We build turnkey handling cells for foundries, paving-block plants and axle lines, and we want our own heavy six-axis robot arm instead of buying one in.
Please design the arm only; our control cabinet exists.

1. Payload: 500 kg including the gripper, with its centre of mass up to 200 mm ahead of the tool flange and 150 mm off the flange's axis.
2. Reach: at least 2,800 mm from the upright axis to the flange, all round, with no dead sector.
3. Speed: at least 70°/s on the three axes that carry the arm, and 80°/s on the three wrist axes.
4. Duty: 20,000 working hours, with the axes moving for a quarter of them.
5. Grippers bolt to an ISO 9409-1-160-11-M12 flange.
6. Our floor plates have eight M20 bolts, at ±292/±222 mm and ±222/±292 mm from the upright axis. The fixed base, with its plugs in, must stay within 1,050 x 750 mm.
7. Mass: at most 2,500 kg, for our site cranes.
8. Foundry dust and hosing down: IP65.
9. If the control fails at full speed with full load, mechanical stops must halt each of the three arm axes. Parts may be spent in doing so.
10. Supply is 3 x 400 V. All cables unplug at the base. The arm must know its position after a year in store.
11. Our fitters must be able to change the wrist on site within one shift.
12. We need 60 a year, at a build cost of about €70,000 each.

We have turning, boring, milling, grinding, welding, sheet-metal and paint shops. Suppliers cover iron, steel and aluminium castings, forgings, gears, heat treatment, plating, springs, plastics, rubber, cables and drive components.

# The design

**What 500 kg at the end of the arm asks**

The payload weighs 4.9 kN. I choose a lower arm of 1,130 mm, a forearm axis 230 mm above the elbow, 1,520 mm along it to the wrist centre and 230 mm on to the flange. With the shoulder 280 mm ahead of the upright axis, the flange reaches 2,840 mm with the lower arm leaning only 45°, and 3,140 mm at 80°. The required reach is therefore not confined to the end of travel.

With the load 200 mm ahead of the flange, the payload's moment at the elbow is 4.9 x 1.95 = 9.6 kN m. Forearm and wrist add about 2.5. At the wrist centre the load's lever is √(430² + 150²) = 455 mm, or 2.2 kN m.

**Where the elbow's drive sits**

The obvious layout puts the elbow's motor and reducer at the elbow. Together they weigh 134 kg, which adds 134 x 9.81 x 1.11 = 1.5 kN m at the shoulder. The elbow drive would also carry the whole forearm. Even with a forearm cut to reach just 2,800 mm, that is near 10 kN m, more than the layout I choose asks of its drive at full length.

So both drives sit on the shoulder axis, one in each cheek of the turret. The far one turns the lower arm. The near one turns a 455 mm crank, and a link rod carries its motion to the elbow. The crank's tail carries a 510 mm wide grey-iron counterweight of about 270 kg, centred about 1.06 m behind the shoulder. It gives back 2.8 kN m; crank and rod give about 0.5. The crank drive is left with about 8.8 kN m when the forearm is level, and an estimated 9.2 at worst, when it points some 15° down and the load lies above its axis.

The price is the forearm's upward travel. It stops at 25° above level, where the crank meets a buffer before the weight reaches the base.

The rod can pull with about 110 kN. A needle bearing between the crank's hub and the arm's hub passes that load across, so both cheeks share it.

**Helping the shoulder**

The parallelogram keeps the forearm's angle while the lower arm swings, so the shoulder feels the load as if it hung at the elbow: about 11.4 kN m at 80°. The drive holds 55 N m x 225 x 0.845 = 10.5 kN m. It needs help.

A gas cylinder would be compact, but its charge must be watched. Three nested coil springs in a can need no charge and suit the cost aim. They pull on a pin 225 mm from the shoulder. At 80° they give 22 kN x 0.221 m = 4.9 kN m, which leaves 6.5.

**Six drives from two motors**

To hold the price, the three arm axes share one type of 180 mm servo motor and the wrist axes one type of 130 mm motor. All reducers are bought cycloidal units with their own main bearings.

| Axis | Worst holding load, kN m | Drive holds, kN m | Reducer mean, kN m |
|---|---|---|---|
| J2 | 6.5 | 10.5 | 7.8 |
| J3 | 9.2 | 9.3 | 7.8 |
| J4 | 2.3 | 3.4 | 2.0 |
| J5 | 2.3 | 3.3 | 2.0 |
| J6 | 0.74 | 1.8 | 1.0 |

J1 carries no weight in turning. Its peak of 18 kN m against about 8,700 kg m² gives 2.1 rad/s², so full speed takes 0.8 s. Its bearings see about 26 kN m of tilt and are rated for 44.

**A wrist without cables**

Motors in the wrist would put 51 kg at the forearm's end and lead their cables through J4's turns. I put them behind the elbow, where they help the balance. Spur pairs turn three concentric shafts of 60, 35 and 17 mm, and bevel gears take the motion across J5. No cable runs along the forearm.

The two inner shafts end in sliding splines and the outer one in the J4 reducer. Sixteen M10 screws then release the complete wrist, with its gears still set.

**Iron, at sixty a year**

Turret, arms, crank, rod and housings are ductile-iron sand castings. Sixty sets a year pay for patterns but not for permanent moulds. Welded boxes would need many fitted plates and stress relief. Aluminium would save mass that the 2,500 kg limit doesn't ask for, at a higher price per casting.

The process asks for rounded cores, 3 mm of stock on machined faces and bores reached from outside. The forearm tube is 188 mm across with 14 mm walls. About 11 kN m at its root gives 11,000,000 / 310,000 = 35 MPa. It is split in two, so each core is about half a metre long.

Pins, most shafts and the tool flange are 42CrMo4; the spur gears are case-hardened 16MnCr5. Covers and clamping plates are laser-cut.

**Stopping an arm that turns more than a full circle**

A fixed J1 stop would leave a dead sector. Instead a dog on the turret pushes a slider along a bar, 70 mm either way, which gives ±181.5°. The bar lies across the back of the base, inside its 660 mm width.

Behind each end of the slider's travel stands a steel tube, 51 x 3.6 x 158 mm. An overrun folds it at an estimated 120 kN over 111 mm, which takes 13.3 kJ; friction takes about 1.5. The loaded arm at 100°/s carries about 13.3 kJ, of which the payload has 8.5. A tube of 138 mm would allow ±185°, but fold over only 97 mm: with friction it would take 13.1 kJ, and leave 0.2 to the motor's brake.

J2 has similar tubes round soft blocks: an estimated 149 kN x 19.6 mm = 2.9 kJ against 2.6. J3 has only polyurethane blocks, because horns, link rod and counterweight leave little stroke.

**Harness and sealing**

Three coded power plugs and one signal plug sit on the rear box. The harness passes a squeezed rubber seal, loops under the drum and rises through an 88 mm tube in J1's centre. About a metre of it takes J1's twist. The J1 motor stands off-centre to leave that tube free. The wrist cables then loop into the hollow lower arm and out again near the elbow.

Two 3.6 V cells keep the encoders' turn counts. Each lasts 2.4 Ah / 0.18 mA = 13,300 h and is changed from outside. Lip seals close the turning joints; O-rings, gaskets or liquid sealant close the fixed ones round grease and connectors.

**Putting it together**

Turret and J1 reducer are joined on the bench and lowered onto the base. Crank and lower arm go between the cheeks as a pair, then the shoulder reducers enter from each side. Elbow housing, rod and balancer follow, then forearm, shafts and wrist motors. The wrist is built and shimmed on its own bench and slides on after them. The balancer's lid cages its springs, so the can is fitted without a pull on its pins.

**Check against the brief**

- Payload: met for holding, by estimate only, on all axes but J3. There it isn't shown: J3 has almost no margin, 9.2 against 9.3 kN m, and is to be tested at that pose. If it falls short, it needs J2's 225:1 reducer, which holds 10.5 kN m and still allows up to 80°/s.
- Reach: met, 3,140 mm. All round: met, 363° of turn.
- Speed: met by gearing for each axis moving alone, 80 to 100°/s on the arm and 90 to 163°/s on the wrist. Lifting the full load at 70°/s asks about 54 N m of J3's motor at 2,330 rpm; it is rated 55 N m at 1,500, so its torque curve must be checked. Motor heating at full load and speed is to be tested.
- Duty: for the reducers, 5,000 h of motion against 6,000 h at 15 rpm. Met only where a cycle's mean torque stays within the reducers' mean and J6 averages at most 18 rpm in motion; J3, J4 and J5 exceed it when held at their worst pose. The controller must warn of such programs. The life of gears and pivot bearings has still to be calculated; that of harness and balancer springs is to be tested.
- Tool flange and floor bolts: met. Base with plugs: met, about 932 x 660 mm.
- Mass: met by estimate, 2,170 kg; to be weighed.
- IP65: missed at the balancer, whose lid has an open 18 mm vent and two open M12 threads. It needs a breather filter and plugs, which aren't in the model yet. The rest is to be tested.
- Overrun stops, once the motors' power is off: J1 and J2 met on paper, J1 with 13.3 + 1.5 = 14.8 kJ against 13.3 with the load 200 mm ahead of the flange. A motor still driving at its peak would add about 5 kJ on J1 and 2 on J2, more than the tubes have spare; your cabinet must cut the power even when the control fails, which you have yet to confirm. Both tubes need drop tests. J3 missed: the payload alone carries about 2.4 kJ at 90°/s, and the block it meets takes 0.6. From full speed it depends on the controller, so before release both blocks and the crank's buffer must give way to drop-tested folding tubes, sized for all that moves with the axis, at the price of some elbow travel, forearm lift and part of the 340 mm of spare reach. Their force, their stroke and the room for them between horns, link rod and counterweight have still to be worked out, and the model doesn't have them yet.
- Supply and unplugging: met. Position in store: met, 18 months on each cell.
- Wrist change in a shift: the layout allows it; to be tested.
- Cost: not costed; suppliers' quotes must be summed against the €70,000 before release. Shared motors, sand castings and coil springs serve it.

design.py (build123d, millimetres) builds the pieces and their assembly, and ends with product, the parts list, where each made piece names the folder of its shop programs. Its other words: bodies: what moves as one, the first standing still; joins: how the copies of a body hold; joints: a tree, each at 0 in the pose drawn; stops: copies that meet at the end of a range; loops: pins that close a linkage; couples: gears, screws, belts and cables; followers: pushed along until they touch; springs: their two ends; cables: drawn only; order: each copy with the way it comes from, and how far; show: about six seconds of the product at work; stands: false if it is held, hung or bolted down; mounted: what a wall, door or bench holds; pushed: stays until it is moved on; yearly: how many are made in a year; spec: the ratings, loads, sizes and flows of such a product; drives: what moves each axis; tools: tool points with their payload; tolerances: datums, sizes and fits that matter, by piece. Part 1 of 5:

FILE: design.py
"""A 500 kg six-axis robot: both main drives on the shoulder axis, a parallelogram to the elbow, three wrist motors behind it."""

import functools
import math
from typing import NamedTuple

from build123d import *


# ================================================================ Skeleton
J2_X, J2_Z = 280, 820  # shoulder axis, from the J1 axis and the floor
ARM, CRANK = 1130, 455  # the parallelogram's sides
RISE, FORE, HAND = 230, 1520, 230  # elbow to forearm axis, along it to the wrist centre, on to the flange
LEAN, LIFT, TILT = 23, 21, 43

# ================================================================ Standards
STOCK = 3  # on cast faces that are machined
PLAY, TIGHT, SLIDE = 0.04, 0.03, 0.02  # of a pilot in its seat, of a press fit, of a bearing's outer ring that slides in its seat
SPOT = 1.5  # depth of the spot face under a screw's head on cast skin
PITCH = {3: 0.5, 4: 0.7, 5: 0.8, 6: 1, 8: 1.25, 10: 1.5, 12: 1.75, 16: 2, 20: 2.5, 24: 3}
TAP_DRILL = {3: 2.5, 4: 3.3, 5: 4.2, 6: 5, 8: 6.8, 10: 8.5, 12: 10.2, 16: 14, 20: 17.5, 24: 21}
CLEAR = {3: 3.4, 4: 4.5, 5: 5.5, 6: 6.6, 8: 9, 10: 11, 12: 13.5, 16: 17.5, 20: 22}
COUNTERBORE = {6: 11, 8: 15, 10: 18, 12: 20, 16: 26, 20: 33}
CAP_HEAD = {3: (5.5, 2.5), 4: (7, 3), 5: (8.5, 4), 6: (10, 5), 8: (13, 6), 10: (16, 8), 12: (18, 10), 16: (24, 14), 20: (30, 17)}  # ISO 4762: head, key
DOWEL_SIZES = {"Dowel": (8, 20), "Foot dowel": (12, 28), "Dog dowel": (20, 40)}  # m6 in H7, each shut in by a blind hole
# A joint is centred by its spigot or a round dowel, and kept from turning by a diamond pin, whose two lands let their distance scatter: name, shank, its length, land
DIAMOND_PINS = {"Dowel": ("Diamond pin", 6, 9, 1.6)}
PLUG_M, PLUG_PITCH, PLUG_L = 10, 1, 8  # DIN 906
CORD, CORD_SEAT = 2, 2.8  # of an O-ring, and the 45 degree corner that squeezes it by 18 %
POINT, CENTRE_HOLE = 0.3, 2  # of a 118 degree drill, in diameters; depth of the cone for a tailstock
SHEET, PLATE, THICK_PLATE = 3.04, 4.76, 6.35
CHROME = 0.01
CUT = Mode.SUBTRACT


def facing(way, x=0, y=0, z=0):
    """A work plane that looks along an axis; on the four upright ones, v is up."""
    normal, across = {"+X": ((1, 0, 0), (0, 1, 0)), "-X": ((-1, 0, 0), (0, -1, 0)), "+Y": ((0, 1, 0), (-1, 0, 0)),
                      "-Y": ((0, -1, 0), (1, 0, 0)), "+Z": ((0, 0, 1), (1, 0, 0)), "-Z": ((0, 0, -1), (1, 0, 0))}[way]
    return Plane(origin=(x, y, z), x_dir=across, z_dir=normal)


def flipped(at):
    return Plane(origin=at.origin, x_dir=at.x_dir, z_dir=-at.z_dir)


def polar(r, angle):
    return r * math.cos(math.radians(angle)), r * math.sin(math.radians(angle))


def circle_of(pcd, count, start=0):
    return [polar(pcd / 2, start + 360 * k / count) for k in range(count)]


def corners(u, v):
    return [(u, v), (-u, v), (-u, -v), (u, -v)]


def mirrored(half):
    """An outline from its right half, listed from the bottom up."""
    return [*half, *[(-p[0], *p[1:]) for p in half[::-1]]]


def both_sides(x=0, z=0):
    return facing("-Y", x, 0, z), facing("+Y", x, 0, z)


FLOOR, END, SIDE, ACROSS = facing("+Z"), facing("+X"), facing("-Y"), facing("+Y")


# ================================================================ Features
def outline(points):
    """A polygon; a third number rounds that corner."""
    face = Face(Wire.make_polygon([p[:2] for p in points]))
    for u, v, radius in (p for p in points if len(p) > 2):
        face = face.fillet_2d(radius, [min(face.vertices(), key=lambda corner: math.dist((corner.X, corner.Y), (u, v)))])
    return face


def box(u0, u1, v0, v1, radius=0):
    return outline([(u, v, radius) if radius else (u, v) for u, v in ((u0, v0), (u1, v0), (u1, v1), (u0, v1))])


def centred(w, h, radius):
    return box(-w / 2, w / 2, -h / 2, h / 2, radius)


def oval(length, width, u=0, v=0):
    with BuildSketch(mode=Mode.PRIVATE) as sketch:
        with Locations((u, v)):
            SlotOverall(length, width)
    return sketch.sketch.face()


def sector(r0, r1, start, end, radius=0):
    middle = (start + end) / 2
    with BuildSketch(mode=Mode.PRIVATE) as sketch:
        with BuildLine():
            ThreePointArc(polar(r1, start), polar(r1, middle), polar(r1, end))
            Line(polar(r1, end), polar(r0, end))
            ThreePointArc(polar(r0, end), polar(r0, middle), polar(r0, start))
            Line(polar(r0, start), polar(r1, start))
        make_face()
        if radius:
            fillet(sketch.vertices(), radius)
    return sketch.sketch.face()


def slab(at, shape, a, b, edge=0, mode=Mode.ADD):
    """A sketch extruded from a to b along the plane's normal, its rims rounded by edge."""
    with BuildPart(mode=Mode.PRIVATE) as plate:
        extrude(at.offset(a) * shape, amount=b - a, dir=at.z_dir)
        if edge:
            ends = plate.faces().sort_by(Axis(at.origin, at.z_dir))
            fillet(ends[0].edges() + ends[-1].edges(), edge)
    add(plate.part, mode=mode)


def side_slab(shape, y0, y1, edge=0, mode=Mode.ADD):
    slab(SIDE, shape, -max(y0, y1), -min(y0, y1), edge, mode)


def turned(at, profile, mode=Mode.ADD):
    """A profile of (radius, height) revolved about the plane's normal."""
    revolve(Plane(origin=at.origin, x_dir=at.x_dir, z_dir=-at.y_dir) * outline(profile), Axis(at.origin, at.z_dir), mode=mode)


def disc(at, d, a, b, mode=Mode.ADD):
    turned(at, [(0, a), (d / 2, a), (d / 2, b), (0, b)], mode)


def ring(bore, d, a, b):
    return [(bore / 2, a), (d / 2, a), (d / 2, b), (bore / 2, b)]


def seated(d):
    """The radius of a bore that is pressed onto a shaft."""
    return (d - TIGHT) / 2


def sliding(d):
    """The radius of a bore in which a bearing's outer ring slides."""
    return (d + SLIDE) / 2


def piloted(d):
    """The radius of a spigot that slides into its seat; a large one needs more play."""
    return (d - (PLAY if d < 100 else round(0.1 + d / 4000, 2))) / 2


def chamfered(profile, size):
    """A turned profile with its square outside corners broken."""
    turn = lambda a, b, c: (b[0] - a[0]) * (c[1] - b[1]) - (b[1] - a[1]) * (c[0] - b[0])
    points = []
    for a, b, c in zip(profile[-1:] + profile, profile, profile[1:] + profile[:1]):
        back, on = math.dist(a, b), math.dist(b, c)
        if b[0] > 0 and turn(a, b, c) > 0.99 * back * on and min(back, on) > 2.2 * size:
            points += [(b[0] + (p[0] - b[0]) * size / far, b[1] + (p[1] - b[1]) * size / far) for p, far in ((a, back), (c, on))]
        else:
            points.append(b)
    return points


class Facing(NamedTuple):
    """A round machined face; inside `opening` there is no metal, inside `spigot` it is left standing `high`."""
    at: Plane
    d: float
    opening: float = 0
    spigot: float = 0
    high: float = STOCK

    def section(self):
        r, top = self.spigot / 2, self.high
        inner = [(r - 1, top + 0.01), (r - 1, top), (r, top - 1), (r, 0)] if r else [(0, top + 0.01), (0, 0)]
        return [*inner, (self.d / 2, 0), (self.d / 2, top + 0.01)]


class Flat(NamedTuple):
    """A machined pad, w by h about the plane's origin."""
    at: Plane
    w: float
    h: float
    high: float = STOCK


class Band(NamedTuple):
    """A machined pad between two radii and two angles about the plane's origin."""
    at: Plane
    r0: float
    r1: float
    start: float
    end: float
    high: float = STOCK


class Land(NamedTuple):
    """A seat for screws' heads on the back of a flange, from r0 out to its rim at r1: all round, or between two angles, where it runs out on the cutter's radius."""
    at: Plane
    r0: float
    r1: float
    angles: tuple = ()
    cutter: float = 40

    def shape(self):
        if not self.angles:
            return Face(Wire.make_circle(self.r1 + 1), [Wire.make_circle(self.r0)])
        start, end = self.angles
        with BuildSketch(mode=Mode.PRIVATE) as sketch:
            with Locations(*{polar(self.r0 + self.cutter, a) for a in self.angles}):
                Circle(self.cutter)
            if end > start:
                add(sector(self.r0, self.r0 + self.cutter, start, end))
        return sketch.sketch.face()


class Seat(NamedTuple):
    """A bore from a cored or drilled size; one that fits (H7, or N7 for a press) has a lead-in, which may hold an O-ring."""
    at: Plane
    d: float
    depth: float
    cored: float = 0
    fit: bool = True
    lead: float = 1

    def section(self):
        r = self.d / 2
        return [(0, -self.depth), (r, -self.depth), *([(r, -self.lead), (r + self.lead, 0)] if self.fit else [(r, 0)]), (0, 0)]


class Holes(NamedTuple):
    """Like holes on one face: "drill", "tap" (d is the thread, coarse unless `fine`) or "ream", with a counterbore `sunk` deep."""
    at: Plane
    points: list
    d: float
    depth: float
    kind: str = "drill"
    through: bool = False
    head: float = 0
    sunk: float = 0
    fine: float = 0

    @property
    def pitch(self):
        return self.fine or PITCH[self.d]

    @property
    def drilled(self):
        return self.depth + 3 * self.pitch if self.kind == "tap" and not self.through else self.depth

    @property
    def drill(self):
        return (self.d - self.fine if self.fine else TAP_DRILL[self.d]) if self.kind == "tap" else self.d - (0.2 if self.d < 13 else 0.5) if self.kind == "ream" else self.d

    def places(self):
        return [Plane(origin=self.at.from_local_coords(p), x_dir=self.at.x_dir, z_dir=self.at.z_dir) for p in self.points]

    def section(self):
        r = self.d / 2
        point = POINT * self.drill if self.kind != "tap" and not self.through else 0
        core = [(self.drill / 2, -self.drilled), (self.drill / 2, -self.depth)] if self.drilled > self.depth else [(self.drill / 2, -self.depth)] if point and self.kind == "ream" else []
        mouth = [(r, -self.sunk), (self.head / 2, -self.sunk), (self.head / 2, 0)] if self.sunk else [(r, 0)]
        return [(0, -self.drilled - point), *core, (r, -self.depth), *mouth, (0, 0)]

    def threads(self):
        return [{"male": False, "d": self.d, "pitch": self.pitch, "from": tuple(at.origin), "to": tuple(at.offset(-self.depth).origin)} for at in self.places()]


def ports(places, wall):
    """Grease ports through a wall; a thick one is tapped at its mouth only."""
    thread = lambda at, depth, through: Holes(at, [(0, 0)], PLUG_M, depth, "tap", through, fine=PLUG_PITCH)
    return [holes for at in places for holes in ([thread(at, wall, True)] if wall < 25 else [thread(at, PLUG_L + 4, False), Holes(at, [(0, 0)], PLUG_M - PLUG_PITCH, wall, through=True)])]


def zero_marks(*places):
    """Witness dots. The two either side of a joint line up at its zero, which tells the motor's turn; the encoder gives the rest"""
    return [Holes(at, [(0, 0)], 4, 1) for at in places]


class Bolting(NamedTuple):
    """Cap screws across one joint face, whose plane looks toward their heads. Of `pins` that only locate, the last is a diamond pin; they are pressed into the tapped piece, unless they are `hanging`.
    Half of a pin stands in each piece, or so much `deeper` in the tapped one."""
    at: Plane
    points: list
    m: int
    length: int
    grip: float
    sunk: float = 0
    pins: list = []
    dowel: str = "Dowel"
    hanging: bool = False
    deeper: float = 0

    @property
    def flange(self):
        return self.grip + self.sunk

    def on(self, plane):
        return self._replace(at=Plane(plane.location * self.at.location))

    def taps(self, through=0):
        depth = through or math.ceil(self.length - self.grip + 2 * PITCH[self.m])
        return [Holes(self.at, self.points, self.m, depth, "tap", bool(through)), *self.reamed(self.at, self.pins, not self.hanging, self.deeper)]

    def clearance(self, thick=0, under=0):
        """The holes of a piece that lies `under` above the joint face."""
        top = under + thick if thick else self.flange
        holes = Holes(self.at.offset(top), self.points, CLEAR[self.m], top - under, "drill", True, COUNTERBORE.get(self.m, 0), self.sunk if top == self.flange else 0)
        return [holes, *self.reamed(flipped(self.at), [(u, -v) for u, v in self.pins], self.hanging, -self.deeper)]

    def reamed(self, at, pins, shank, deeper):
        d, length = DOWEL_SIZES[self.dowel]
        sizes = [(pins[:-1], d, length / 2), (pins[-1:], *DIAMOND_PINS[self.dowel][1:3])] if pins and shank and self.dowel in DIAMOND_PINS else [(pins, d, length / 2)]
        return [Holes(at, points, d, depth + deeper + 1, "ream") for points, d, depth in sizes if points]

    def heads(self):
        return [self.at.location * Pos(u, v, self.grip) for u, v in self.points]

    def dowels(self):
        """Each pin's piece and place."""
        pins = [(self.dowel, self.at.location * Pos(u, v, -DOWEL_SIZES[self.dowel][1] / 2 - self.deeper)) for u, v in self.pins]
        if pins and self.dowel in DIAMOND_PINS:
            (u0, v0), (u, v) = [(0, 0), *self.pins][-2:]
            across = Rot(0, 0, math.degrees(math.atan2(v - v0, u - u0))) * Rot(180 * self.hanging, 0, 0)
            pins[-1] = (DIAMOND_PINS[self.dowel][0], self.at.location * Pos(u, v) * across)
        return pins


def machine(features):
    """Cuts faces and seats, then holes, from the piece that is being built."""
    faces, holes = [], []
    for feature in features:
        if isinstance(feature, Flat):
            faces.append(Solid.make_box(feature.w, feature.h, feature.high + 0.01, feature.at.shift_origin(feature.at.from_local_coords((-feature.w / 2, -feature.h / 2)))))
        elif isinstance(feature, Land):
            faces.append(Solid.extrude(feature.at * feature.shape(), feature.at.z_dir * (SPOT + 0.01)))
        elif isinstance(feature, Band):
            faces.append(Solid.extrude(feature.at * sector(*feature[1:5]), feature.at.z_dir * (feature.high + 0.01)))
        else:
            cutter = Solid.revolve(Face(Wire.make_polygon([(r, 0, z) for r, z in feature.section()])), 360, Axis.Z)
            if isinstance(feature, Holes):
                holes += [cutter.moved(at.location) for at in feature.places()]
            else:
                faces.append(cutter.moved(feature.at.location))
    for cutters in (faces, holes):
        if cutters:
            add(cutters, mode=CUT)


class Groove(NamedTuple):
    """A turned groove about z, by the diameter of its floor."""
    d: float
    start: float
    width: float

    def inside(self):
        disc(FLOOR, self.d, self.start, self.start + self.width, CUT)

    def outside(self):
        turned(FLOOR, ring(self.d, 2 * self.d, self.start, self.start + self.width), CUT)


class Key(NamedTuple):
    """DIN 6885 A: width, height, length, depth in the shaft. It lies on the shaft's +x side."""
    w: float
    h: float
    length: float
    sunk: float

    def top(self, d):
        return d / 2 - self.sunk + self.h + 0.3

    def place(self, d, z):
        return Plane(origin=(d / 2 - self.sunk, 0, z), x_dir=(0, 0, 1), z_dir=(1, 0, 0))

    def in_shaft(self, d, z, mode=CUT):
        slab(self.place(d, z), oval(self.length, self.w), 0, self.h, mode=mode)

    def in_hub(self, d, a, b):
        slab(FLOOR, box(0, self.top(d), -self.w / 2, self.w / 2), a, b, mode=CUT)


KEY_5, LONG_KEY, KEY_6, KEY_8, KEY_10 = Key(5, 5, 16, 3), Key(5, 5, 28, 3), Key(6, 6, 28, 3.5), Key(8, 7, 20, 4), Key(10, 8, 50, 5)
# The spur gears run at up to 19 m/s in fluid grease: a gear shop grinds their flanks to ISO grade 6 after hardening
PRESSURE, BACKLASH = 20, 0.2


def half_tooth(teeth, module, r, backlash=BACKLASH):
    """Half the angle that an involute tooth spans at radius r."""
    involute, pitch = lambda a: math.tan(a) - a, teeth * module / 2
    base = pitch * math.cos(math.radians(PRESSURE))
    return (math.pi * module - backlash) / (4 * pitch) + involute(math.radians(PRESSURE)) - involute(math.acos(min(base / r, 1)))


def tip(teeth, module):
    return (teeth + 2) * module / 2


def toothed(teeth, module, backlash=BACKLASH, root=-1.25, top=1):
    """The outline of a spur gear or spline, its root and top in modules from the pitch circle; a tooth stands on +x."""
    pitch = teeth * module / 2
    radii = [pitch + module * h for h in (root, -0.9, -0.5, 0.25, top)]
    flank = lambda k, side: [polar(r, 360 * k / teeth + side * math.degrees(half_tooth(teeth, module, r, backlash))) for r in radii]
    edges = []
    for k in range(teeth):
        up, down = flank(k, -1), flank(k, 1)
        for points in (up, down):
            edges += [Edge.make_line(points[0], points[2]) if teeth < 30 else Edge.make_three_point_arc(*points[:3]), Edge.make_three_point_arc(*points[2:])]
        edges += [Edge.make_three_point_arc(up[-1], polar(radii[-1], 360 * k / teeth), down[-1]), Edge.make_line(down[0], flank(k + 1, -1)[0])]
    return Face(Wire(edges))


class Gear(NamedTuple):
    """A spur gear: its turned blank, and teeth from a to b."""
    teeth: int
    module: float
    a: float
    b: float
    blank: list

    @property
    def ends(self):
        return min(z for _, z in self.blank), max(z for _, z in self.blank)

    def hub(self):
        """The blank inside the tooth roots."""
        root = tip(self.teeth, self.module) - 2.25 * self.module - 0.5
        return [(min(r, root), z) for r, z in self.blank]

    def add_teeth(self):
        root = tip(self.teeth, self.module) - 2.25 * self.module - 0.5
        rim = Face(toothed(self.teeth, self.module).outer_wire(), [Wire.make_circle(root)])
        add(Solid.extrude(rim.moved(Pos(0, 0, self.a)), (0, 0, self.b - self.a)))


def gear_blank(teeth, module, a, b, profile):
    """Breaks the blank's edges but those of the teeth; a radius of None stands for their tips."""
    top = tip(teeth, module)
    broken = chamfered([(top if r is None else r, z) for r, z in profile], 0.5)
    first = next(k for k, (r, _) in enumerate(broken) if r > top - 1)
    return Gear(teeth, module, a, b, [*broken[:first], (top, a), (top, b), *broken[first + 4:]])


def meshed(place, teeth, mate, mate_teeth):
    """The place turned about its own axis until its teeth enter the gaps of a parallel mate."""
    toward = lambda a, b: math.degrees(math.atan2((p := (a.inverse() * b).position).Y, p.X))
    return place * Rot(0, 0, (toward(place, mate) + (toward(mate, place) * mate_teeth - 180) / teeth) % (360 / teeth))


# ================================================================ Bought units
class Bearing(NamedTuple):
    name: str
    bore: float
    d: float
    width: float
    grams: int
    cup: float = 0  # width of a taper bearing's outer ring


B6003 = Bearing("ball bearing 6003-2RS", 17, 35, 10, 39)
B6007 = Bearing("ball bearing 6007-2RS", 35, 62, 14, 155)
B6010 = Bearing("ball bearing 6010, open", 50, 80, 16, 260)
B6012 = Bearing("ball bearing 6012-2RS", 60, 95, 18, 420)
B61703 = Bearing("ball bearing 61703-2RS", 17, 23, 4, 4)
B61707 = Bearing("ball bearing 61707-2RS", 35, 44, 5, 15)
B61803 = Bearing("ball bearing 61803-2RS", 17, 26, 5, 8)
B61807 = Bearing("ball bearing 61807-2RS", 35, 47, 7, 29)
B61809 = Bearing("ball bearing 61809-2RS", 45, 58, 7, 40)
B32008 = Bearing("taper roller bearing 32008 X", 40, 68, 19, 270, 14.5)
B32020 = Bearing("taper roller bearing 32020 X", 100, 150, 32, 1900, 24)
HUB_NEEDLES = Bearing("needle roller bearing RNA4830, 585 kN static", 165, 190, 40, 1600)
HUB_RACE = Bearing("needle bearing inner ring IR", 150, 165, 40, 1140)
NEEDLE = Bearing("needle bearing HK1712", 17, 23, 12, 12)
THRUST = Bearing("needle thrust bearing AXK1730 with two washers AS1730", 17, 30, 4, 11)
# A wrapped bush takes its bore from its H7 seat, and runs on an f7 shaft
TRUNNION_BUSH = Bearing("wrapped bush, PTFE-lined, runs dry", 35, 39, 20, 35)
GUIDE_BUSH = Bearing("wrapped bush, PTFE-lined, runs dry", 35, 39, 40, 70)
SLIDER_BUSH = Bearing("wrapped bush, PTFE-lined, runs dry", 35, 39, 30, 52)
WIPER = Bearing("rod wiper NBR, steel-cased", 35, 47, 7, 14)
HUB_SEAL = Bearing("rotary shaft seal NBR", 165, 190, 13, 170)
TUBE_SEAL = Bearing("rotary shaft seal NBR", 100, 120, 12, 75)
ELBOW_SEAL = Bearing("rotary shaft seal NBR", 120, 150, 12, 130)
ROD_SEAL = Bearing("rotary shaft seal NBR", 50, 68, 8, 25)
WRIST_SEAL = Bearing("rotary shaft seal NBR", 60, 80, 8, 32)
OUTER_SEAL = WRIST_SEAL
MIDDLE_SEAL = Bearing("rotary shaft seal NBR", 35, 48, 7, 11)
INNER_SEAL = Bearing("rotary shaft seal NBR", 17, 27, 6, 4)


def make_outer_ring(b):
    r0, r1, deep = b.bore / 2, b.d / 2, (b.d - b.bore) / 2
    with BuildPart() as part:
        if b.cup:
            turned(FLOOR, [(r1 - 0.32 * deep, 0), (r1, 0), (r1, b.cup), (r1 - 0.1 * deep, b.cup)])
        else:
            land, race = r1 - 0.28 * deep, r1 - 0.18 * deep
            turned(FLOOR, [(land, 0), (r1, 0), (r1, b.width), (land, b.width), (land, 0.7 * b.width), (race, 0.6 * b.width), (race, 0.4 * b.width), (land, 0.3 * b.width)])
    return part.part


def make_inner_ring(b):
    """The inner ring, with the band that its balls or rollers sweep. Its bore is at the low end of its tolerance."""
    r0, r1, deep = (b.bore - 0.01) / 2, b.d / 2, (b.d - b.bore) / 2
    land = r0 + 0.28 * deep
    with BuildPart() as part:
        if b.cup:
            race = lambda z: (r1 - deep * (0.32 - 0.22 * z / b.cup) - 0.03, z)
            turned(FLOOR, [(r0, 0), (land, 0), (land, 2), race(2), race(b.cup), (r0 + 0.45 * deep, b.cup + 2), (r0 + 0.45 * deep, b.width), (r0, b.width)])
        else:
            race = r1 - 0.18 * deep - 0.03
            turned(FLOOR, [(r0, 0), (land, 0), (land, 0.3 * b.width), (r1 - 0.28 * deep - 0.03, 0.3 * b.width), (race, 0.4 * b.width), (race, 0.6 * b.width),
                           (r1 - 0.28 * deep - 0.03, 0.7 * b.width), (land, 0.7 * b.width), (land, b.width), (r0, b.width)])
    return part.part


def make_bush(b, oversize=0):
    with BuildPart() as part:
        turned(FLOOR, ring(b.bore + PLAY, b.d + oversize, 0, b.width))
    return part.part


def make_hub_race():
    with BuildPart() as part:
        turned(FLOOR, chamfered(ring(HUB_RACE.bore, HUB_RACE.d, 0, HUB_RACE.width), 1))
    return part.part


def make_seal(b):
    """Its sprung lip is drawn as it sits on the shaft."""
    r0, r1, w, wall = piloted(b.bore), b.d / 2, b.width, min(2, (b.d - b.bore) / 6)
    with BuildPart() as part:
        turned(FLOOR, [(r0, 0.25 * w), (r0 + 1.25 * wall, 0.15 * w), (r0 + 1.5 * wall, w - wall), (r1 - wall, w - wall), (r1 - wall, 0), (r1, 0), (r1, w), (r0 + wall / 2, w), (r0, 0.4 * w)])
    return part.part


THICK_WASHER = (13, 35, 5)  # DIN 6340, hardened
SHIM = 1  # made up from DIN 988 rings of 0.1 to 1 when the bearings are set


def make_shim(bore, d):
    with BuildPart() as part:
        turned(FLOOR, ring(bore + 0.1, d - 0.2, 0, SHIM))
    return part.part


def make_washer(bore, d, thick):
    with BuildPart() as part:
        turned(FLOOR, ring(bore, d, 0, thick))
    return part.part


def make_o_ring(bore):
    with BuildPart() as part:
        Torus((bore + CORD) / 2, CORD / 2)
    return part.part


def hexagon(across):
    return outline(circle_of(across / math.cos(math.radians(30)), 6))


@functools.cache
def make_screw(m, length):
    head, key = CAP_HEAD[m]
    with BuildPart() as part:
        turned(FLOOR, [(0, -length), (m / 2, -length), (m / 2, 0), (head / 2, 0), (head / 2, 0.9 * m), (head / 2 - 0.1 * m, m), (0, m)])
        slab(FLOOR, hexagon(key), 0.45 * m, m, mode=CUT)
    return part.part


SET_SCREW_M, SET_SCREW_L, LONG_SET_SCREW_L = 6, 8, 12
DOG_POINT = (4, 3)  # ISO 4028: across, long


def make_set_screw(length, point=(SET_SCREW_M, 0)):
    with BuildPart() as part:
        disc(FLOOR, SET_SCREW_M, point[1] - length, 0)
        disc(FLOOR, point[0], -length, 0)
        slab(FLOOR, hexagon(3), -3.5, 0, mode=CUT)
    return part.part


def make_dowel(name, sliding_head=False):
    d, length = DOWEL_SIZES[name]
    with BuildPart() as part:
        turned(FLOOR, chamfered(ring(0, d + 0.01, 0, length), 0.6))
        if sliding_head:
            Groove(d - 0.01, length / 2, length / 2).outside()
    return part.part


def make_diamond_pin(dowel):
    (d, length), (_, shank_d, foot, land) = DOWEL_SIZES[dowel], DIAMOND_PINS[dowel]
    shank, head, top = (shank_d + 0.01) / 2, (d - 0.01) / 2, length / 2
    flank = [(land / 2, -d / 2), (0.42 * d, 0), (land / 2, d / 2), (d, d / 2), (d, -d / 2)]
    with BuildPart() as part:
        turned(FLOOR, [(0, -foot), (shank - 0.6, -foot), (shank, 0.6 - foot), (shank, 0), (head, 0), (head, top - 3), (head - 0.8, top), (0, top)])
        for side in (1, -1):
            slab(FLOOR, outline([(side * u, v) for u, v in flank]), 0, top, mode=CUT)
    return part.part


def make_key(key):
    with BuildPart() as part:
        slab(FLOOR, oval(key.length, key.w), 0, key.h)
    return part.part


def make_grease_plug():
    with BuildPart() as part:
        disc(FLOOR, PLUG_M, -PLUG_L, 0)
        slab(FLOOR, hexagon(5), -4, 0, mode=CUT)
    return part.part


NIPPLE_THREAD = 5.5  # DIN 71412 A


def make_grease_nipple():
    with BuildPart() as part:
        turned(FLOOR, [(0, -NIPPLE_THREAD), (PLUG_M / 2 - 0.6, -NIPPLE_THREAD), (PLUG_M / 2, 0.6 - NIPPLE_THREAD), (PLUG_M / 2, 0), (3, 3), (2.45, 4.4), (2.45, 5.8),
                       (3.25, 6.8), (3.25, 7.9), (1.6, 10.5), (0, 10.5)])
        slab(FLOOR.rotated((0, 0, 30)), hexagon(11), 0, 3)
        disc(FLOOR, 2.5, -NIPPLE_THREAD, 3, CUT)
    return part.part


FILLER_M, FILLER_PITCH, FILLER_THREAD, FILLER_H = 20, 1.5, 10, 26
NIPPLE_HOLE = Holes(FLOOR.offset(FILLER_H), [(0, 0)], PLUG_M, FILLER_H + FILLER_THREAD, "tap", True, fine=PLUG_PITCH)


def make_filler_bush():
    with BuildPart() as part:
        turned(FLOOR, [(0, -FILLER_THREAD), (FILLER_M / 2, -FILLER_THREAD), (FILLER_M / 2, 0), (13, 0), (13, 3), (11, 5), (11, FILLER_H), (0, FILLER_H)])
        slab(FLOOR, hexagon(27), FILLER_H - 12, FILLER_H)
        machine([NIPPLE_HOLE])
    return part.part


HOSE_D, FITTING_THREAD, FITTING_H = 4, 6, 16


def make_hose_fitting():
    with BuildPart() as part:
        turned(FLOOR, [(1.25, -FITTING_THREAD), (PLUG_M / 2, -FITTING_THREAD), (PLUG_M / 2, FITTING_H - 2), (3, FITTING_H - 2), (3, FITTING_H - 1), (4, FITTING_H - 1), (4, FITTING_H),
                       (HOSE_D / 2, FITTING_H), (HOSE_D / 2, 1), (1.25, 1)])
        slab(FLOOR, Face(hexagon(11).outer_wire(), [Wire.make_circle(4)]), 2, 8)
    return part.part


GLAND_M, GLAND_PITCH, GLAND_THREAD, GLAND_KEY, GLAND_H = 12, 1.5, 6, 14, 19


def make_cable_gland(cable_d):
    """Body, seal and dome nut in one, closed on the cable"""
    with BuildPart() as part:
        turned(FLOOR, [(0, -GLAND_THREAD), (GLAND_M / 2, -GLAND_THREAD), (GLAND_M / 2, 6), (6.7, 6), (6.7, GLAND_H, 2.5), (0, GLAND_H)])
        for start, end in ((0, 4.6), (5.6, 12)):
            slab(FLOOR, hexagon(GLAND_KEY), start, end)
        disc(FLOOR, cable_d, -GLAND_THREAD, GLAND_H, CUT)
    return part.part


STUD_M, STUD_L, STUD_FLANGE, STUD_WASHER, NUT_H = 6, 16, 7.5, (8.4, 16, 1.6), 5.2  # ISO 13918 PT; its washer lies round the flange


def make_weld_stud():
    with BuildPart() as part:
        disc(FLOOR, STUD_FLANGE, 0, 1)
        disc(FLOOR, STUD_M, 0, STUD_L)
    return part.part


def make_nut(m, across, high):
    with BuildPart() as nut:
        slab(FLOOR, hexagon(across), 0, high)
        disc(FLOOR, m, 0, high, CUT)
    return nut.part


# A sealed panel holder for one AA cell (IEC R6), which comes out from the front; its contacts are not drawn
CELL_D, CELL_L, CELL_FLOOR, HOLDER_END, HOLDER_M, CAP_M, HOLDER_PITCH, HOLDER_THREAD, HOLDER_FLANGE, HOLDER_NECK = 14.5, 50.5, -38, -42, 22, 20, 1, 8, 3, 11


def make_cell_holder():
    with BuildPart() as part:
        turned(FLOOR, [(0, HOLDER_END), (CAP_M / 2, HOLDER_END), (CAP_M / 2, -HOLDER_THREAD), (HOLDER_M / 2, -HOLDER_THREAD), (HOLDER_M / 2, 0), (CAP_M / 2, 0), (CAP_M / 2, HOLDER_NECK), (0, HOLDER_NECK)])
        slab(FLOOR, hexagon(27), 0, HOLDER_FLANGE)
        disc(FLOOR, CELL_D + 0.6, CELL_FLOOR, HOLDER_NECK, CUT)
    return part.part


def make_cell_cap():
    top = CELL_FLOOR + CELL_L
    with BuildPart() as part:
        turned(FLOOR, [(CAP_M / 2, HOLDER_FLANGE), (13, HOLDER_FLANGE), (13, top + 4, 2), (0, top + 4), (0, top), (CAP_M / 2, top)])
    return part.part


def make_cell():
    with BuildPart() as part:
        turned(FLOOR, [(0, 0), (CELL_D / 2, 0), (CELL_D / 2, CELL_L - 1.2), (2.5, CELL_L - 1.2), (2.5, CELL_L), (0, CELL_L)])
    return part.part


CLIP_D, CLIP_W, CLIP_AXIS, CLIP_SCREW, CLIP_END, CLIP_LEGS = 33, 15, 19.3, 25, 32.5, 2  # a rubber-lined P-clip, closed on its cables
CLIP_BOLT = Bolting(FLOOR, [(CLIP_SCREW, 0)], 6, 10, CLIP_LEGS)


def make_p_clip():
    loop = facing("+Y", z=CLIP_AXIS)
    with BuildPart() as part:
        disc(loop, 2 * CLIP_AXIS - 0.2, -CLIP_W / 2, CLIP_W / 2)
        slab(FLOOR, outline([(0, -CLIP_W / 2), (CLIP_END, -CLIP_W / 2, 6), (CLIP_END, CLIP_W / 2, 6), (0, CLIP_W / 2)]), 0, CLIP_LEGS)
        disc(loop, CLIP_D, -CLIP_W, CLIP_W, CUT)
        disc(facing("+Z", CLIP_SCREW), 6.4, 0, CLIP_LEGS, CUT)
    return part.part


BUFFER_D, BUFFER_H, BUFFER_M, BUFFER_STUD = 36, 30, 8, 14


def make_buffer():
    with BuildPart() as part:
        turned(FLOOR, [(0, -BUFFER_STUD), (BUFFER_M / 2, -BUFFER_STUD), (BUFFER_M / 2, 0), (BUFFER_D / 2, 0), (BUFFER_D / 2 - 2, BUFFER_H, 4), (0, BUFFER_H)])
    return part.part


class Crush(NamedTuple):
    """A steel tube that an overrun folds up. Its foot is on z = 0; cross holes start the folds there, and lower the first peak of force."""
    d: float
    wall: float
    length: float

    @property
    def bore(self):
        return self.d - 2 * self.wall

    def holes(self):
        return [Holes(facing(way, z=CRUSH_HOLE_Z).offset(self.d / 2), [(0, 0)], CRUSH_HOLE, self.d, through=True) for way in ("+X", "+Y")]


CRUSH_HOLE, CRUSH_HOLE_Z, PAD_PROUD = 8, 20, 2  # a soft pad stands out of each tube's mouth
J1_CRUSH, J2_CRUSH = Crush(51, 3.6, 158), Crush(57, 4, 54)  # seamless, EN 10220


def make_crush_tube(crush):
    with BuildPart() as tube:
        turned(FLOOR, ring(crush.bore, crush.d, 0, crush.length))
        machine(crush.holes())
    return tube.part


BLOCK_D, BLOCK_H, BLOCK_BAND, BLOCK_TIP = 50, J2_CRUSH.length + PAD_PROUD, 14, 44  # J2's: cellular polyurethane, whose foot grips the bore of its crush tube
J3_BLOCK_L, J3_BLOCK_W, J3_BLOCK_H, BLOCK_PLATE = 72, 88, 30, 6  # J3's: solid polyurethane, bonded to a steel plate
BLOCK_BOLTS = Bolting(FLOOR, [(-22, 0), (22, 0)], 8, 20, BLOCK_PLATE, J3_BLOCK_H - BLOCK_PLATE)


def make_buffer_block():
    with BuildPart() as part:
        turned(FLOOR, [(0, 0), (BLOCK_D / 2, 0), (BLOCK_D / 2, BLOCK_BAND), (BLOCK_TIP / 2, BLOCK_H, 4), (0, BLOCK_H)])
        disc(FLOOR, BUFFER_M, -BUFFER_STUD, 0)
    return part.part


def make_j3_buffer_block():
    with BuildPart() as part:
        slab(FLOOR, centred(J3_BLOCK_L, J3_BLOCK_W, 8), 0, J3_BLOCK_H)
        fillet(part.faces().sort_by(Axis.Z)[-1].edges(), 4)
        machine(BLOCK_BOLTS.clearance())
    return part.part


class Servo(NamedTuple):
    """An AC servo motor: its face on z = 0, the shaft down, the body up; ends of flange, stator, brake and encoder."""
    side: float
    pilot: float
    pcd: float
    m: int
    flange: float
    stator: float
    brake: float
    encoder: float
    shaft: float
    reach: float
    key: Key
    plug: float

    def bolting(self, length):
        return Bolting(FLOOR, circle_of(self.pcd, 4, 45), self.m, length, self.flange)

    def seat(self, at, depth, cored=0):
        return Seat(at, self.pilot, depth, cored, lead=CORD_SEAT)

    def power_lead(self):
        """Where the lead leaves the plug, and which way."""
        return Vector(0 if self is MAIN else 20, -self.side / 2 - self.plug * 0.7, self.brake - 125), Vector(0, 0, -1)

    def encoder_lead(self):
        if self is MAIN:
            return Vector(-58, -self.side * 0.36, self.brake + 14), Vector(-1, 0, 0)
        return Vector(-18, -self.side / 2 - 14, self.brake - 95), Vector(0, 0, -1)


MAIN = Servo(180, 114.3, 200, 12, 20, 235, 315, 345, 35, 79, KEY_10, 28)
SMALL = Servo(130, 110, 145, 8, 14, 170, 232, 252, 22, 46, KEY_6, 22)
END_WASHER = (CLEAR[12], 43, THICK_PLATE)
END_BOLT = Bolting(facing("-Z", z=-MAIN.reach), [(0, 0)], 12, 30, END_WASHER[2])  # in the centre hole of a main motor's shaft, DIN 332 D


def make_motor_flange(s):
    with BuildPart() as part:
        slab(FLOOR, box(-s.side / 2, s.side / 2, -s.side / 2, s.side / 2, s.side / 12), 0, s.flange)
        turned(FLOOR, chamfered(ring(0, s.pilot - PLAY, -5, 1), 0.5))
        disc(FLOOR, s.shaft + 0.1, -5, s.flange, CUT)
        machine(s.bolting(0).clearance())
    return part.part


def make_motor_stator(s):
    half, relief = s.side / 2 - 2, s.pcd / 8**0.5 - s.m
    quarter = [(half, relief, 3), (relief + 3, relief), (relief, relief + 3), (relief, half, 3)]
    with BuildPart() as part:
        slab(FLOOR, outline([(*tuple(Vector(p[:2]).rotate(Axis.Z, 90 * k))[:2], *p[2:]) for k in range(4) for p in quarter]), s.flange, s.stator)
        disc(FLOOR, 0.55 * s.side + 1, s.flange, s.stator, CUT)
    return part.part


def octagon(across, radius):
    return outline([(*p, radius) for p in circle_of(across / math.cos(math.radians(22.5)), 8, 22.5)])


def make_motor_brake(s):
    with BuildPart() as part:
        slab(FLOOR, octagon(s.side - 4, 8), s.stator, s.brake, edge=3)
        disc(FLOOR, s.shaft + 0.1, s.stator, s.brake, CUT)
        for spot in circle_of(s.side - 14, 8, 22.5):  # the sunk heads of its tie screws
            head = facing("+Z", *spot, s.brake)
            turned(head, [(0, -4), (1.5, -4), (1.5, -1), (3.5, -1), (3.5, -4), (4.5, -4), (4.5, 0), (0, 0)], CUT)
    return part.part


def make_motor_encoder(s):
    with BuildPart() as part:
        slab(FLOOR, octagon(0.52 * s.side, 14), s.brake, s.encoder)
        fillet(part.faces().sort_by(Axis.Z)[-1].edges(), 6)
        disc(FLOOR, s.shaft + 4, s.brake, s.brake + 10, CUT)
    return part.part


def make_motor_rotor(s):
    r, drum = s.shaft / 2, 0.275 * s.side
    with BuildPart() as part:
        turned(FLOOR, [(0, -s.reach), (r - 1, -s.reach), (r, 1 - s.reach), (r, s.flange + 0.1), (drum, s.flange + 0.1), (drum, s.stator - 0.1), (r, s.stator - 0.1), (r, s.brake + 8), (0, s.brake + 8)])
        s.key.in_shaft(s.shaft, 4 + s.key.length / 2 - s.reach, Mode.ADD)
        machine(END_BOLT.taps() if s is MAIN else [])
    return part.part


def elbow_plug(lead, way, foot, d, length):
    """A keyed right-angle plug on its socket, which stands on the plane `foot`."""
    at = Plane(origin=lead, z_dir=-way)
    turned(at, [(0, 0), (0.4 * d, 0), (0.4 * d, 16), (d / 2, 20), (d / 2, 45), (0.44 * d, 47), (0.44 * d, length + 0.55 * d, 0.3 * d), (0, length + 0.55 * d)])
    knee = lead - way * length
    high = (knee - foot.origin).dot(foot.z_dir)
    socket = Plane(origin=knee - foot.z_dir * high, z_dir=foot.z_dir)
    turned(socket, [(0, 0), (0.55 * d, 0), (0.55 * d, 3), (0.36 * d, 3), (0.36 * d, high), (0, high)])


def make_power_plug(s):
    with BuildPart() as part:
        elbow_plug(*s.power_lead(), facing("-Y", y=2 - s.side / 2), s.plug, 100)
    return part.part


def make_encoder_plug(s):
    with BuildPart() as part:
        elbow_plug(*s.encoder_lead(), FLOOR.offset(s.brake) if s is MAIN else facing("-Y", y=2 - s.side / 2), 18, 70)
    return part.part


def race(r, a, b, lip):
    """The side of a reducer's case or carrier at their main bearings."""
    gap = 0.1 if lip else 0
    return [(r + gap, a - gap), (r + 6 + gap, a - gap), (r + 6 + gap, b + gap), (r + gap, b + gap)]


class Bevel(NamedTuple):
    """A bevel gear about z, its cone's apex at the origin, its hub's back at `back`."""
    teeth: int
    mate: int
    face: float
    hub: float
    back: float
    bore: float
    key: Key

    @property
    def toe(self):
        """Its flat front face, two modules under the small end of its teeth."""
        cone = math.atan2(self.teeth, self.mate)
        far = self.teeth * BEVEL_MODULE / 2 / math.sin(cone)
        return (far - self.face) * (math.cos(cone) + 2 * BEVEL_MODULE / far * math.sin(cone))


BEVEL_MODULE = 2.5
J5_BEVEL_PINION = Bevel(28, 42, 16, 50, 78, 35, KEY_8)
J5_BEVEL_WHEEL = Bevel(42, 28, 16, 52, 56, 25, KEY_8)
MITRE = Bevel(20, 20, 10, 30, 42, 17, KEY_5)


def make_bevel(g):
    m, cone = BEVEL_MODULE, math.atan2(g.teeth, g.mate)
    far, virtual = g.teeth * m / 2 / math.sin(cone), g.teeth / math.cos(cone)
    near, pitch = far - g.face, virtual * m / 2
    spot = lambda s, h: (s * math.sin(cone) + h * s / far * math.cos(cone), s * math.cos(cone) - h * s / far * math.sin(cone))
    flank = [(r, half_tooth(virtual, m, r)) for r in (pitch + m * h for h in (-1.6, -0.5, 0.25, 1))]
    section = [(side * r * math.sin(a), r * math.cos(a) - pitch) for side in (1, -1) for r, a in flank[::side]]
    toe, heel = ([(spot(s, h)[0], u * s / far, spot(s, h)[1]) for u, h in section] for s in (near + 0.2, far - 0.2))
    sides = [(toe[k - 1], toe[k], heel[k], heel[k - 1]) for k in range(len(section))]
    tooth = Solid(Shell([Face(Wire.make_polygon(points)) for points in (toe, heel, *sides)]))
    inner, outer = spot(near, -2 * m), spot(far, -2.2 * m)
    with BuildPart() as part:
        turned(FLOOR, [(seated(g.bore), g.toe), inner, spot(near, -1.25 * m), spot(far, -1.25 * m), outer, (g.hub / 2, outer[1]), (g.hub / 2, g.back),
                       (g.bore / 2 + 0.5, g.back), (seated(g.bore), g.back - 0.5)])
        g.key.in_hub(g.bore, 0, g.back)
        add([tooth.moved(Rot(0, 0, 360 * k / g.teeth)) for k in range(g.teeth)])
    return part.part


# ================================================================ Base and J1
BASE_SIDE, BASE_PLATE, FOOT, DRUM_D, DRUM_TOP = 660, 36, 140, 460, 165
DRUM_CEILING, DRUM_ROOM = 130, 410
SKIRT_W, TUNNEL_W = 270, 240
BOX_REAR, BOX_FRONT, BOX_LOW, BOX_TOP = -470, -346, 33, 245
BOX_W = 360
BOX_MID = (BOX_LOW + BOX_TOP) / 2
# J1 turns more than a full turn, so its hard stop travels: the dog pushes a slider along a bar between two lugs on wings of the box, until it meets a pad at 182 degrees.
LUG_X, LUG_Y, LUG_TOP, STOP_BAR = (-452, -358), (260, 306), 302, (-405, 276)
LUG_CREST, LUG_R = 17, 26  # half the width of a lug's top, and its round, over which the counterweight passes
WING_FOOT, WING_KNEE, WING_TOP, WING_ROOF, WING_CHEEK = 110, 180, 240, 30, 26  # a channel, open below, whose top leaves room for the tube's folds
SLIDER_X, SLIDER_W, SLIDER_H, SLIDER_LIFT = (-432, -342), 2 * SLIDER_BUSH.width, 55, 0.5  # a track under its sole keeps it from turning
STOP_BAR_D, STOP_BAR_L = SLIDER_BUSH.bore - PLAY - 2 * CHROME, 2 * LUG_Y[1] - 0.2  # f7 once it is chromed; its screws draw both lugs against it
SWITCH_XY, SWITCH_EAR_X, SWITCH_EAR_Y = (-362, -245), (-366, -316), -228  # the switch stands on an ear of the near lug, beyond the slider's way
J1_PILOT, J1_FLANGE_D, J1_FLANGE, J1_DECK, J1_INPUT_D, J1_INPUT_TOP = 200, 640, 270, 296, 170, 305
TUBE_D, TUBE_BORE, TUBE_TOP = 100, 88, 372
PANEL_GASKET, COVER_GASKET, GASKET_LEFT = 2, 1, 0.8  # rubber sheets, and the share of them that the screws leave
RUBBER, CLAMP_T, SQUEEZE, GRIP = 20, 8, 1.5, 0.6  # the sheets of grommet and clamps, their oversize a side, and their holes' undersize
TUNNEL_ROOM, BOX_ROOM = (TUNNEL_W - 44, 82, 18), (BOX_W - 52, BOX_TOP - BOX_LOW - 48, 14)
TUNNEL_Z, SWITCH_LEAD = 83, 5
SOCKET_Y, SOCKET_Z = (76, 132), 115
EARTH_LUG_L, EARTH_LUG_T, LOCK_WASHER = 22, 1.5, (6.4, 11, 0.7)
# The board stands on bare bosses of the box's front wall, through which it earths the cables' screens. Its cells are changed from outside, with the box shut
BOARD_W, BOARD_H, BOARD_T, BOARD_R, BOARD_HOLE, STANDOFF, STANDOFF_STUD = 160, 82, 1.6, 3, 3.2, 10, 6
BOARD_HOLES = corners(BOARD_W / 2 - 6, BOARD_H / 2 - 6)

ENCODER_PORTS, TRUNK_PORT, SWITCH_PORT, CELL_PORTS = [(u, v) for v in (-26, -2) for u in (-36, 0, 36)], (18, 24), (68, 14), [(-68, 16), (-68, 2)]
JACK_HOLES = [(u + way * apart / 2, v) for apart, plugs in ((25, ENCODER_PORTS), (47.1, [TRUNK_PORT])) for u, v in plugs for way in (-1, 1)]  # of the D-sub shells, 9 and 25 pins

BOX_FACE = facing("-X", BOX_REAR, 0, BOX_MID)
FEET = [facing("-Z", x, y) for x, y in corners((BASE_SIDE - FOOT) / 2, (BASE_SIDE - FOOT) / 2)]
ANCHORS = Holes(FLOOR.offset(BASE_PLATE), corners(292, 222) + corners(222, 292), 24, BASE_PLATE, through=True)  # for M20 anchor bolts
CARRIER_BOLTS = Bolting(facing("-Z", z=DRUM_TOP), circle_of(340, 18), 16, 60, DRUM_TOP - DRUM_CEILING, pins=[polar(135, 10)], hanging=True)
TUBE_BOLTS = Bolting(facing("-Z", z=DRUM_CEILING), circle_of(128, 4, 45), 8, 25, 12)
PANEL_BOLTS = Bolting(BOX_FACE, corners(BOX_W / 2 - 14, 92) + corners(55, 94) + [(BOX_W / 2 - 12, 0), (12 - BOX_W / 2, 0)], 6, 16, PLATE + GASKET_LEFT * PANEL_GASKET)
SOCKET_BOLTS = Bolting(FLOOR, corners(16, 51.5), 4, 10, 5)  # size 16 B: 32 x 103
SOCKETS = [Plane(origin=(u, SOCKET_Z - BOX_MID, PLATE)) for u in (-SOCKET_Y[1], -SOCKET_Y[0], *SOCKET_Y)]  # three for power from the far side on, then the signals'
SWITCH_BOLTS = Bolting(facing("+Z", *SWITCH_XY, LUG_TOP), [(34, 10), (34, -10)], 5, 35, 24)
GLAND_SEAT = facing("+Z", -448, -128, BOX_TOP + 2)  # for the switch's lead
LUG_FACES = [at.offset(LUG_Y[1]) for at in both_sides(*STOP_BAR)]
SLIDER_TRACK = Flat(facing("+Z", STOP_BAR[0] + 4, 0, STOP_BAR[1] - SLIDER_H / 2 - SLIDER_LIFT), 68, 204)
STOP_BOLT = Bolting(FLOOR.offset(LUG_Y[1]), [(0, 0)], 12, 30, END_WASHER[2])
# Each earth lug lies on bare metal, masked from the paint: under a screw on a machined boss, or under a nut on a stud that is welded inside the plate
EARTH_BOLT = Bolting(FLOOR, [(0, 0)], 6, 10, EARTH_LUG_T + LOCK_WASHER[2])
BOSS_X = BOX_FRONT - 24
EARTH_BOSSES = [facing("-X", BOSS_X, 124, z) for z in (168, 202)]  # from the sockets, and to the lower arm
PLATE_EARTH = facing("-Z", -24, 50).rotated((0, 0, -90))
CELL_SEATS = [facing("+Z", u, 62, PLATE) for u in (-130, -92)]
BOARD_FACE = facing("-X", BOSS_X, -45, 173)
BOARD_BOSSES = Holes(BOARD_FACE, BOARD_HOLES, 3, STANDOFF_STUD + 2, "tap")
ZERO_ANGLE = 162  # of J1's zero marks
DOG_BOLTS = Bolting(facing("-Z", 290, 0, J1_FLANGE), [(0, 26), (0, -26)], 16, 45, 22, pins=[(-7, 68), (-7, -68)], dowel="Dog dowel", deeper=6)
DOG_SCREWS, DOG_DOWEL_HOLE = DOG_BOLTS._replace(pins=[]), 20.5  # two dowels in the dog take the blow; they don't locate it, and stand in drilled holes of the flange, which the turret closes
BASE_CUTS = [
    *[Flat(at, FOOT + 10, FOOT + 10) for at in FEET],
    Facing(facing("-Z", z=DRUM_CEILING), 376, opening=TUBE_D - 6),
    Seat(facing("-Z", z=DRUM_CEILING), TUBE_D, DRUM_TOP - DRUM_CEILING, TUBE_D - 6),
    Facing(FLOOR.offset(DRUM_TOP), DRUM_D + 4, opening=TUBE_D - 6),
    Seat(FLOOR.offset(DRUM_TOP), J1_PILOT, 7, TUBE_D - 6),
    Flat(SWITCH_BOLTS.at, 150, 130), SLIDER_TRACK, Facing(GLAND_SEAT, 28),
    *[cut for at in LUG_FACES for cut in (Facing(at, 54, opening=SLIDER_BUSH.bore - 2 * STOCK), Seat(at, SLIDER_BUSH.bore, LUG_Y[1] - LUG_Y[0], SLIDER_BUSH.bore - 2 * STOCK))],
    Flat(BOX_FACE, BOX_W + 10, BOX_TOP - BOX_LOW + 10), *[Facing(at, 28) for at in EARTH_BOSSES], *[Facing(at, 22) for at in BOARD_BOSSES.places()],
    ANCHORS, *CARRIER_BOLTS.clearance(), *TUBE_BOLTS.taps(), *PANEL_BOLTS.taps(), *SWITCH_BOLTS.taps(), *[holes for at in EARTH_BOSSES for holes in EARTH_BOLT.on(at).taps()], BOARD_BOSSES,
    Holes(GLAND_SEAT, [(0, 0)], GLAND_M, 26, "tap", True, fine=GLAND_PITCH), *zero_marks(facing("+Z", *polar(380, ZERO_ANGLE), BOX_TOP)),
]


@functools.cache
def base_casting():
    half, drum = BASE_SIDE / 2, DRUM_D / 2
    with BuildPart() as base:
        slab(FLOOR, box(-half, half, -half, half, 14), 8, BASE_PLATE)
        for foot in FEET:
            slab(foot, box(-FOOT / 2, FOOT / 2, -FOOT / 2, FOOT / 2, 14), -10, STOCK)
        turned(FLOOR, [(0, 20), (drum + 26, 20), (drum + 26, BASE_PLATE - 2), (drum + 3, BASE_PLATE + 22, 30), (drum, DRUM_TOP + STOCK), (0, DRUM_TOP + STOCK)])
        slab(END, outline(mirrored([(half - 4, 20), (half - 6, 98, 14), (190, 122)])), -SKIRT_W / 2, SKIRT_W / 2, edge=9)
        for angle in (45, -45):
            slab(END.rotated((0, 0, angle)), outline(mirrored([(440, 24), (440, 44), (300, 112, 60), (222, 156)])), -11, 11, edge=5)
        slab(END, box(-TUNNEL_W / 2, TUNNEL_W / 2, 20, DRUM_TOP - 4, 34), BOX_FRONT - 10, -150)
        slab(END, box(-BOX_W / 2, BOX_W / 2, BOX_LOW, BOX_TOP, 14), BOX_REAR - STOCK, BOX_FRONT)
        fillet(base.faces().filter_by(Plane.YZ).sort_by_distance((BOX_FRONT, 0, BOX_TOP - 20))[0].outer_wire().edges().filter_by(lambda e: e.center().Z > BOX_LOW + 14), 8)
        near_top, (ear_rear, ear_front) = LUG_TOP + STOCK, SWITCH_EAR_X
        side_slab(outline([(ear_rear, WING_KNEE), (ear_front, near_top - 24, 20), (ear_front, near_top), (ear_rear, near_top)]), -LUG_Y[0] - 6, SWITCH_EAR_Y)
        shoulders = (LUG_X[1], near_top, 2), (STOP_BAR[0] + LUG_CREST, LUG_TOP, LUG_R)  # the lugs' front corners; the near one runs into the ear
        for side, shoulder, at in zip((-1, 1), shoulders, LUG_FACES):
            root, inner, outer, top = side * (BOX_W / 2 - 10), side * LUG_Y[0], side * (LUG_Y[1] - 2), shoulder[1]
            crest = [shoulder, (STOP_BAR[0] - LUG_CREST, top, LUG_R)]
            with BuildPart(mode=Mode.PRIVATE) as wing:
                slab(END, outline([(root, WING_FOOT), (outer, WING_KNEE, 30), (outer, top + 1), (inner, top + 1), (inner, WING_TOP, 10), (root, WING_TOP)]), BOX_REAR, BOX_FRONT)
                side_slab(outline([(LUG_X[0], 0), (LUG_X[1], 0), (LUG_X[1], WING_TOP), *crest, (LUG_X[0], WING_TOP)]), -LUG_Y[1], LUG_Y[1], mode=Mode.INTERSECT)
                side_slab(box(LUG_X[0] + WING_CHEEK, LUG_X[1] - WING_CHEEK, 0, WING_TOP - WING_ROOF, 14), root, inner + side * 10, mode=CUT)
            add(wing.part)
            disc(at, 48, -6, STOCK)
            disc(at, SLIDER_BUSH.bore - 2 * STOCK, LUG_Y[0] - LUG_Y[1], STOCK, CUT)
        slab(SLIDER_TRACK.at, centred(SLIDER_TRACK.w - 6, SLIDER_TRACK.h - 6, 8), -8, STOCK)
        disc(GLAND_SEAT, 24, -6, STOCK)
        turned(FLOOR, [(0, -5), (DRUM_ROOM / 2 + 3, -5), (DRUM_ROOM / 2, DRUM_CEILING + 2, 8), (186, DRUM_CEILING + 2), (184, DRUM_CEILING - STOCK),
                       (TUBE_D / 2 - STOCK, DRUM_CEILING - STOCK), (TUBE_D / 2 - STOCK, 200), (0, 200)], CUT)
        slab(END, outline(mirrored([(half - 28, -5), (half - 30, 78, 12), (170, 102)])), 22 - SKIRT_W / 2, SKIRT_W / 2 - 22, mode=CUT)
        slab(facing("+X", z=TUNNEL_Z), centred(*TUNNEL_ROOM), BOX_FRONT - 30, -150, mode=CUT)
        slab(facing("+X", z=BOX_MID), centred(*BOX_ROOM), BOX_REAR - 10, BOX_FRONT - 18, mode=CUT)
        for at, d in (*[(at, 22) for at in EARTH_BOSSES], *[(at, 14) for at in BOARD_BOSSES.places()]):
            disc(at, d, -8, STOCK)
    return base.part


def make_base():
    with BuildPart() as base:
        add(base_casting())
        machine(BASE_CUTS)
    return base.part


PANEL_OUTLINE = (BOX_W - 4, BOX_TOP - BOX_LOW - 4, 10)
PANEL_WINDOW = (35, 86, 4)  # cut-out of a size 16 B bulkhead housing
PANEL_HOLES = [*PANEL_BOLTS._replace(at=FLOOR).clearance(PLATE), *[h for at in SOCKETS for h in SOCKET_BOLTS.on(at).taps(PLATE)],
               *[Holes(at, [(0, 0)], HOLDER_M, PLATE, "tap", True, fine=HOLDER_PITCH) for at in CELL_SEATS]]


def make_connector_plate():
    with BuildPart() as plate:
        slab(FLOOR, centred(*PANEL_OUTLINE), 0, PLATE)
        for at in SOCKETS:
            slab(at, centred(*PANEL_WINDOW), -PLATE, 0, mode=CUT)
        machine(PANEL_HOLES)
    return plate.part


def make_panel_gasket():
    with BuildPart() as gasket:
        slab(FLOOR, centred(*PANEL_OUTLINE), 0, PANEL_GASKET)
        slab(FLOOR, centred(*BOX_ROOM), 0, PANEL_GASKET, mode=CUT)
        machine(PANEL_BOLTS._replace(at=FLOOR).clearance(PANEL_GASKET))
    return gasket.part


def make_base_socket():
    with BuildPart() as part:
        slab(FLOOR, centred(44, 116, 4), 0, SOCKET_BOLTS.grip)
        slab(FLOOR, centred(43, 93, 5), 0, 28)
        slab(FLOOR, centred(32, 82, 4), -18, 0)
        machine(SOCKET_BOLTS.clearance())
    return part.part


def make_base_plug():
    with BuildPart() as part:
        slab(END, outline([(-46, 28), (46, 28), (46, 62, 8), (30, 98, 8), (-30, 98, 8), (-46, 62, 8)]), -21, 21, edge=4)
        slab(FLOOR, hexagon(36), 98, 112)
        turned(FLOOR, [(0, 112), (17, 112), (17, 126, 5), (0, 126)])
    return part.part


def make_earth_lug():
    with BuildPart() as lug:
        slab(FLOOR, oval(26, 12, 7), 0, EARTH_LUG_T)
        disc(facing("+X", z=3), 6, 9, EARTH_LUG_L)
        disc(FLOOR, CLEAR[6], 0, EARTH_LUG_T, CUT)
    return lug.part


def make_encoder_board():
    with BuildPart() as board:
        slab(FLOOR, centred(BOARD_W, BOARD_H, BOARD_R), 0, BOARD_T)
        machine([Holes(FLOOR.offset(BOARD_T), BOARD_HOLES + JACK_HOLES, BOARD_HOLE, BOARD_T, through=True)])
    return board.part


STANDOFF_HOLE = Holes(FLOOR.offset(STANDOFF), [(0, 0)], 3, 6, "tap")


def make_standoff():
    with BuildPart() as part:
        slab(FLOOR, hexagon(5.5), 0, STANDOFF)
        disc(FLOOR, 3, -STANDOFF_STUD, 0)
        machine([STANDOFF_HOLE])
    return part.part


def make_zone_switch():
    with BuildPart() as part:
        slab(FLOOR, box(-2, 80, -20, 20, 5), 0, SWITCH_BOLTS.grip, edge=2)
        machine(SWITCH_BOLTS._replace(at=FLOOR).clearance())
    return part.part


SLIDER_SEAT = Seat(facing("+Y", STOP_BAR[0], SLIDER_W / 2, STOP_BAR[1]), SLIDER_BUSH.d, SLIDER_W)
PAD_Y = LUG_Y[0] - J1_CRUSH.length - PAD_PROUD
SLIDER_TRAVEL = PAD_Y - SLIDER_W / 2
STOP_BAR_HOLES = [holes for at in (FLOOR, flipped(FLOOR)) for holes in STOP_BOLT._replace(at=at.offset(STOP_BAR_L / 2)).taps()]


def make_stop_slider():
    with BuildPart() as slider:
        side_slab(box(*SLIDER_X, STOP_BAR[1] - SLIDER_H / 2, STOP_BAR[1] + SLIDER_H / 2), -SLIDER_W / 2, SLIDER_W / 2)
        machine([SLIDER_SEAT])
    return slider.part


def make_stop_bar():
    with BuildPart() as bar:
        disc(FLOOR, STOP_BAR_D, -STOP_BAR_L / 2, STOP_BAR_L / 2)
        machine(STOP_BAR_HOLES)
    return bar.part


def make_stop_pad():
    """One in each end of a crush tube centres it on the bar."""
    with BuildPart() as pad:
        turned(FLOOR, ring(SLIDER_BUSH.bore - GRIP, J1_CRUSH.bore + GRIP, 0, CLAMP_T))
    return pad.part


# The dog is cranked: its foot is screwed under the reducer's flange, and its tab stands out through a gap in the turret's rim
DOG_HEEL, DOG_NECK, DOG_TIP, DOG_TAB = 264, (322, 342), 384, 24
DOG_LOW, DOG_TOP = J1_FLANGE - DOG_BOLTS.grip, J1_FLANGE + DOG_TAB
DOG_PLAN = [(DOG_HEEL, 90, 10), (312, 90, 20), (335, 28, 12), (DOG_TIP, 23, 4)]  # one half: a fan from the dowels to the tab
DOG_HOLES = DOG_BOLTS.clearance()


def dog_outline():
    return outline([*[(x, -y, radius) for x, y, radius in DOG_PLAN], *DOG_PLAN[::-1]])


def make_turret_dog():
    with BuildPart() as dog:
        slab(FLOOR, dog_outline(), DOG_LOW, DOG_TOP)
        side_slab(box(DOG_HEEL, DOG_NECK[0], J1_FLANGE, DOG_TOP), -100, 100, mode=CUT)
        side_slab(box(DOG_NECK[1], DOG_TIP, DOG_LOW, J1_FLANGE), -100, 100, mode=CUT)
        machine(DOG_HOLES)
    return dog.part


TUBE_FOOT = DRUM_CEILING - TUBE_BOLTS.grip
CABLE_TUBE = chamfered([(TUBE_BORE / 2, TUBE_FOOT), (75, TUBE_FOOT), (75, DRUM_CEILING), (piloted(TUBE_D), DRUM_CEILING), (piloted(TUBE_D), TUBE_TOP), (TUBE_BORE / 2, TUBE_TOP)], 1.5)


def make_cable_tube():
    with BuildPart() as tube:
        turned(FLOOR, CABLE_TUBE)
        machine(TUBE_BOLTS.clearance())
    return tube.part


LINER_BORE, LINER_L, LINER_COLLAR = 80, 24, 8  # one in each mouth of the tube keeps the cables off its steel
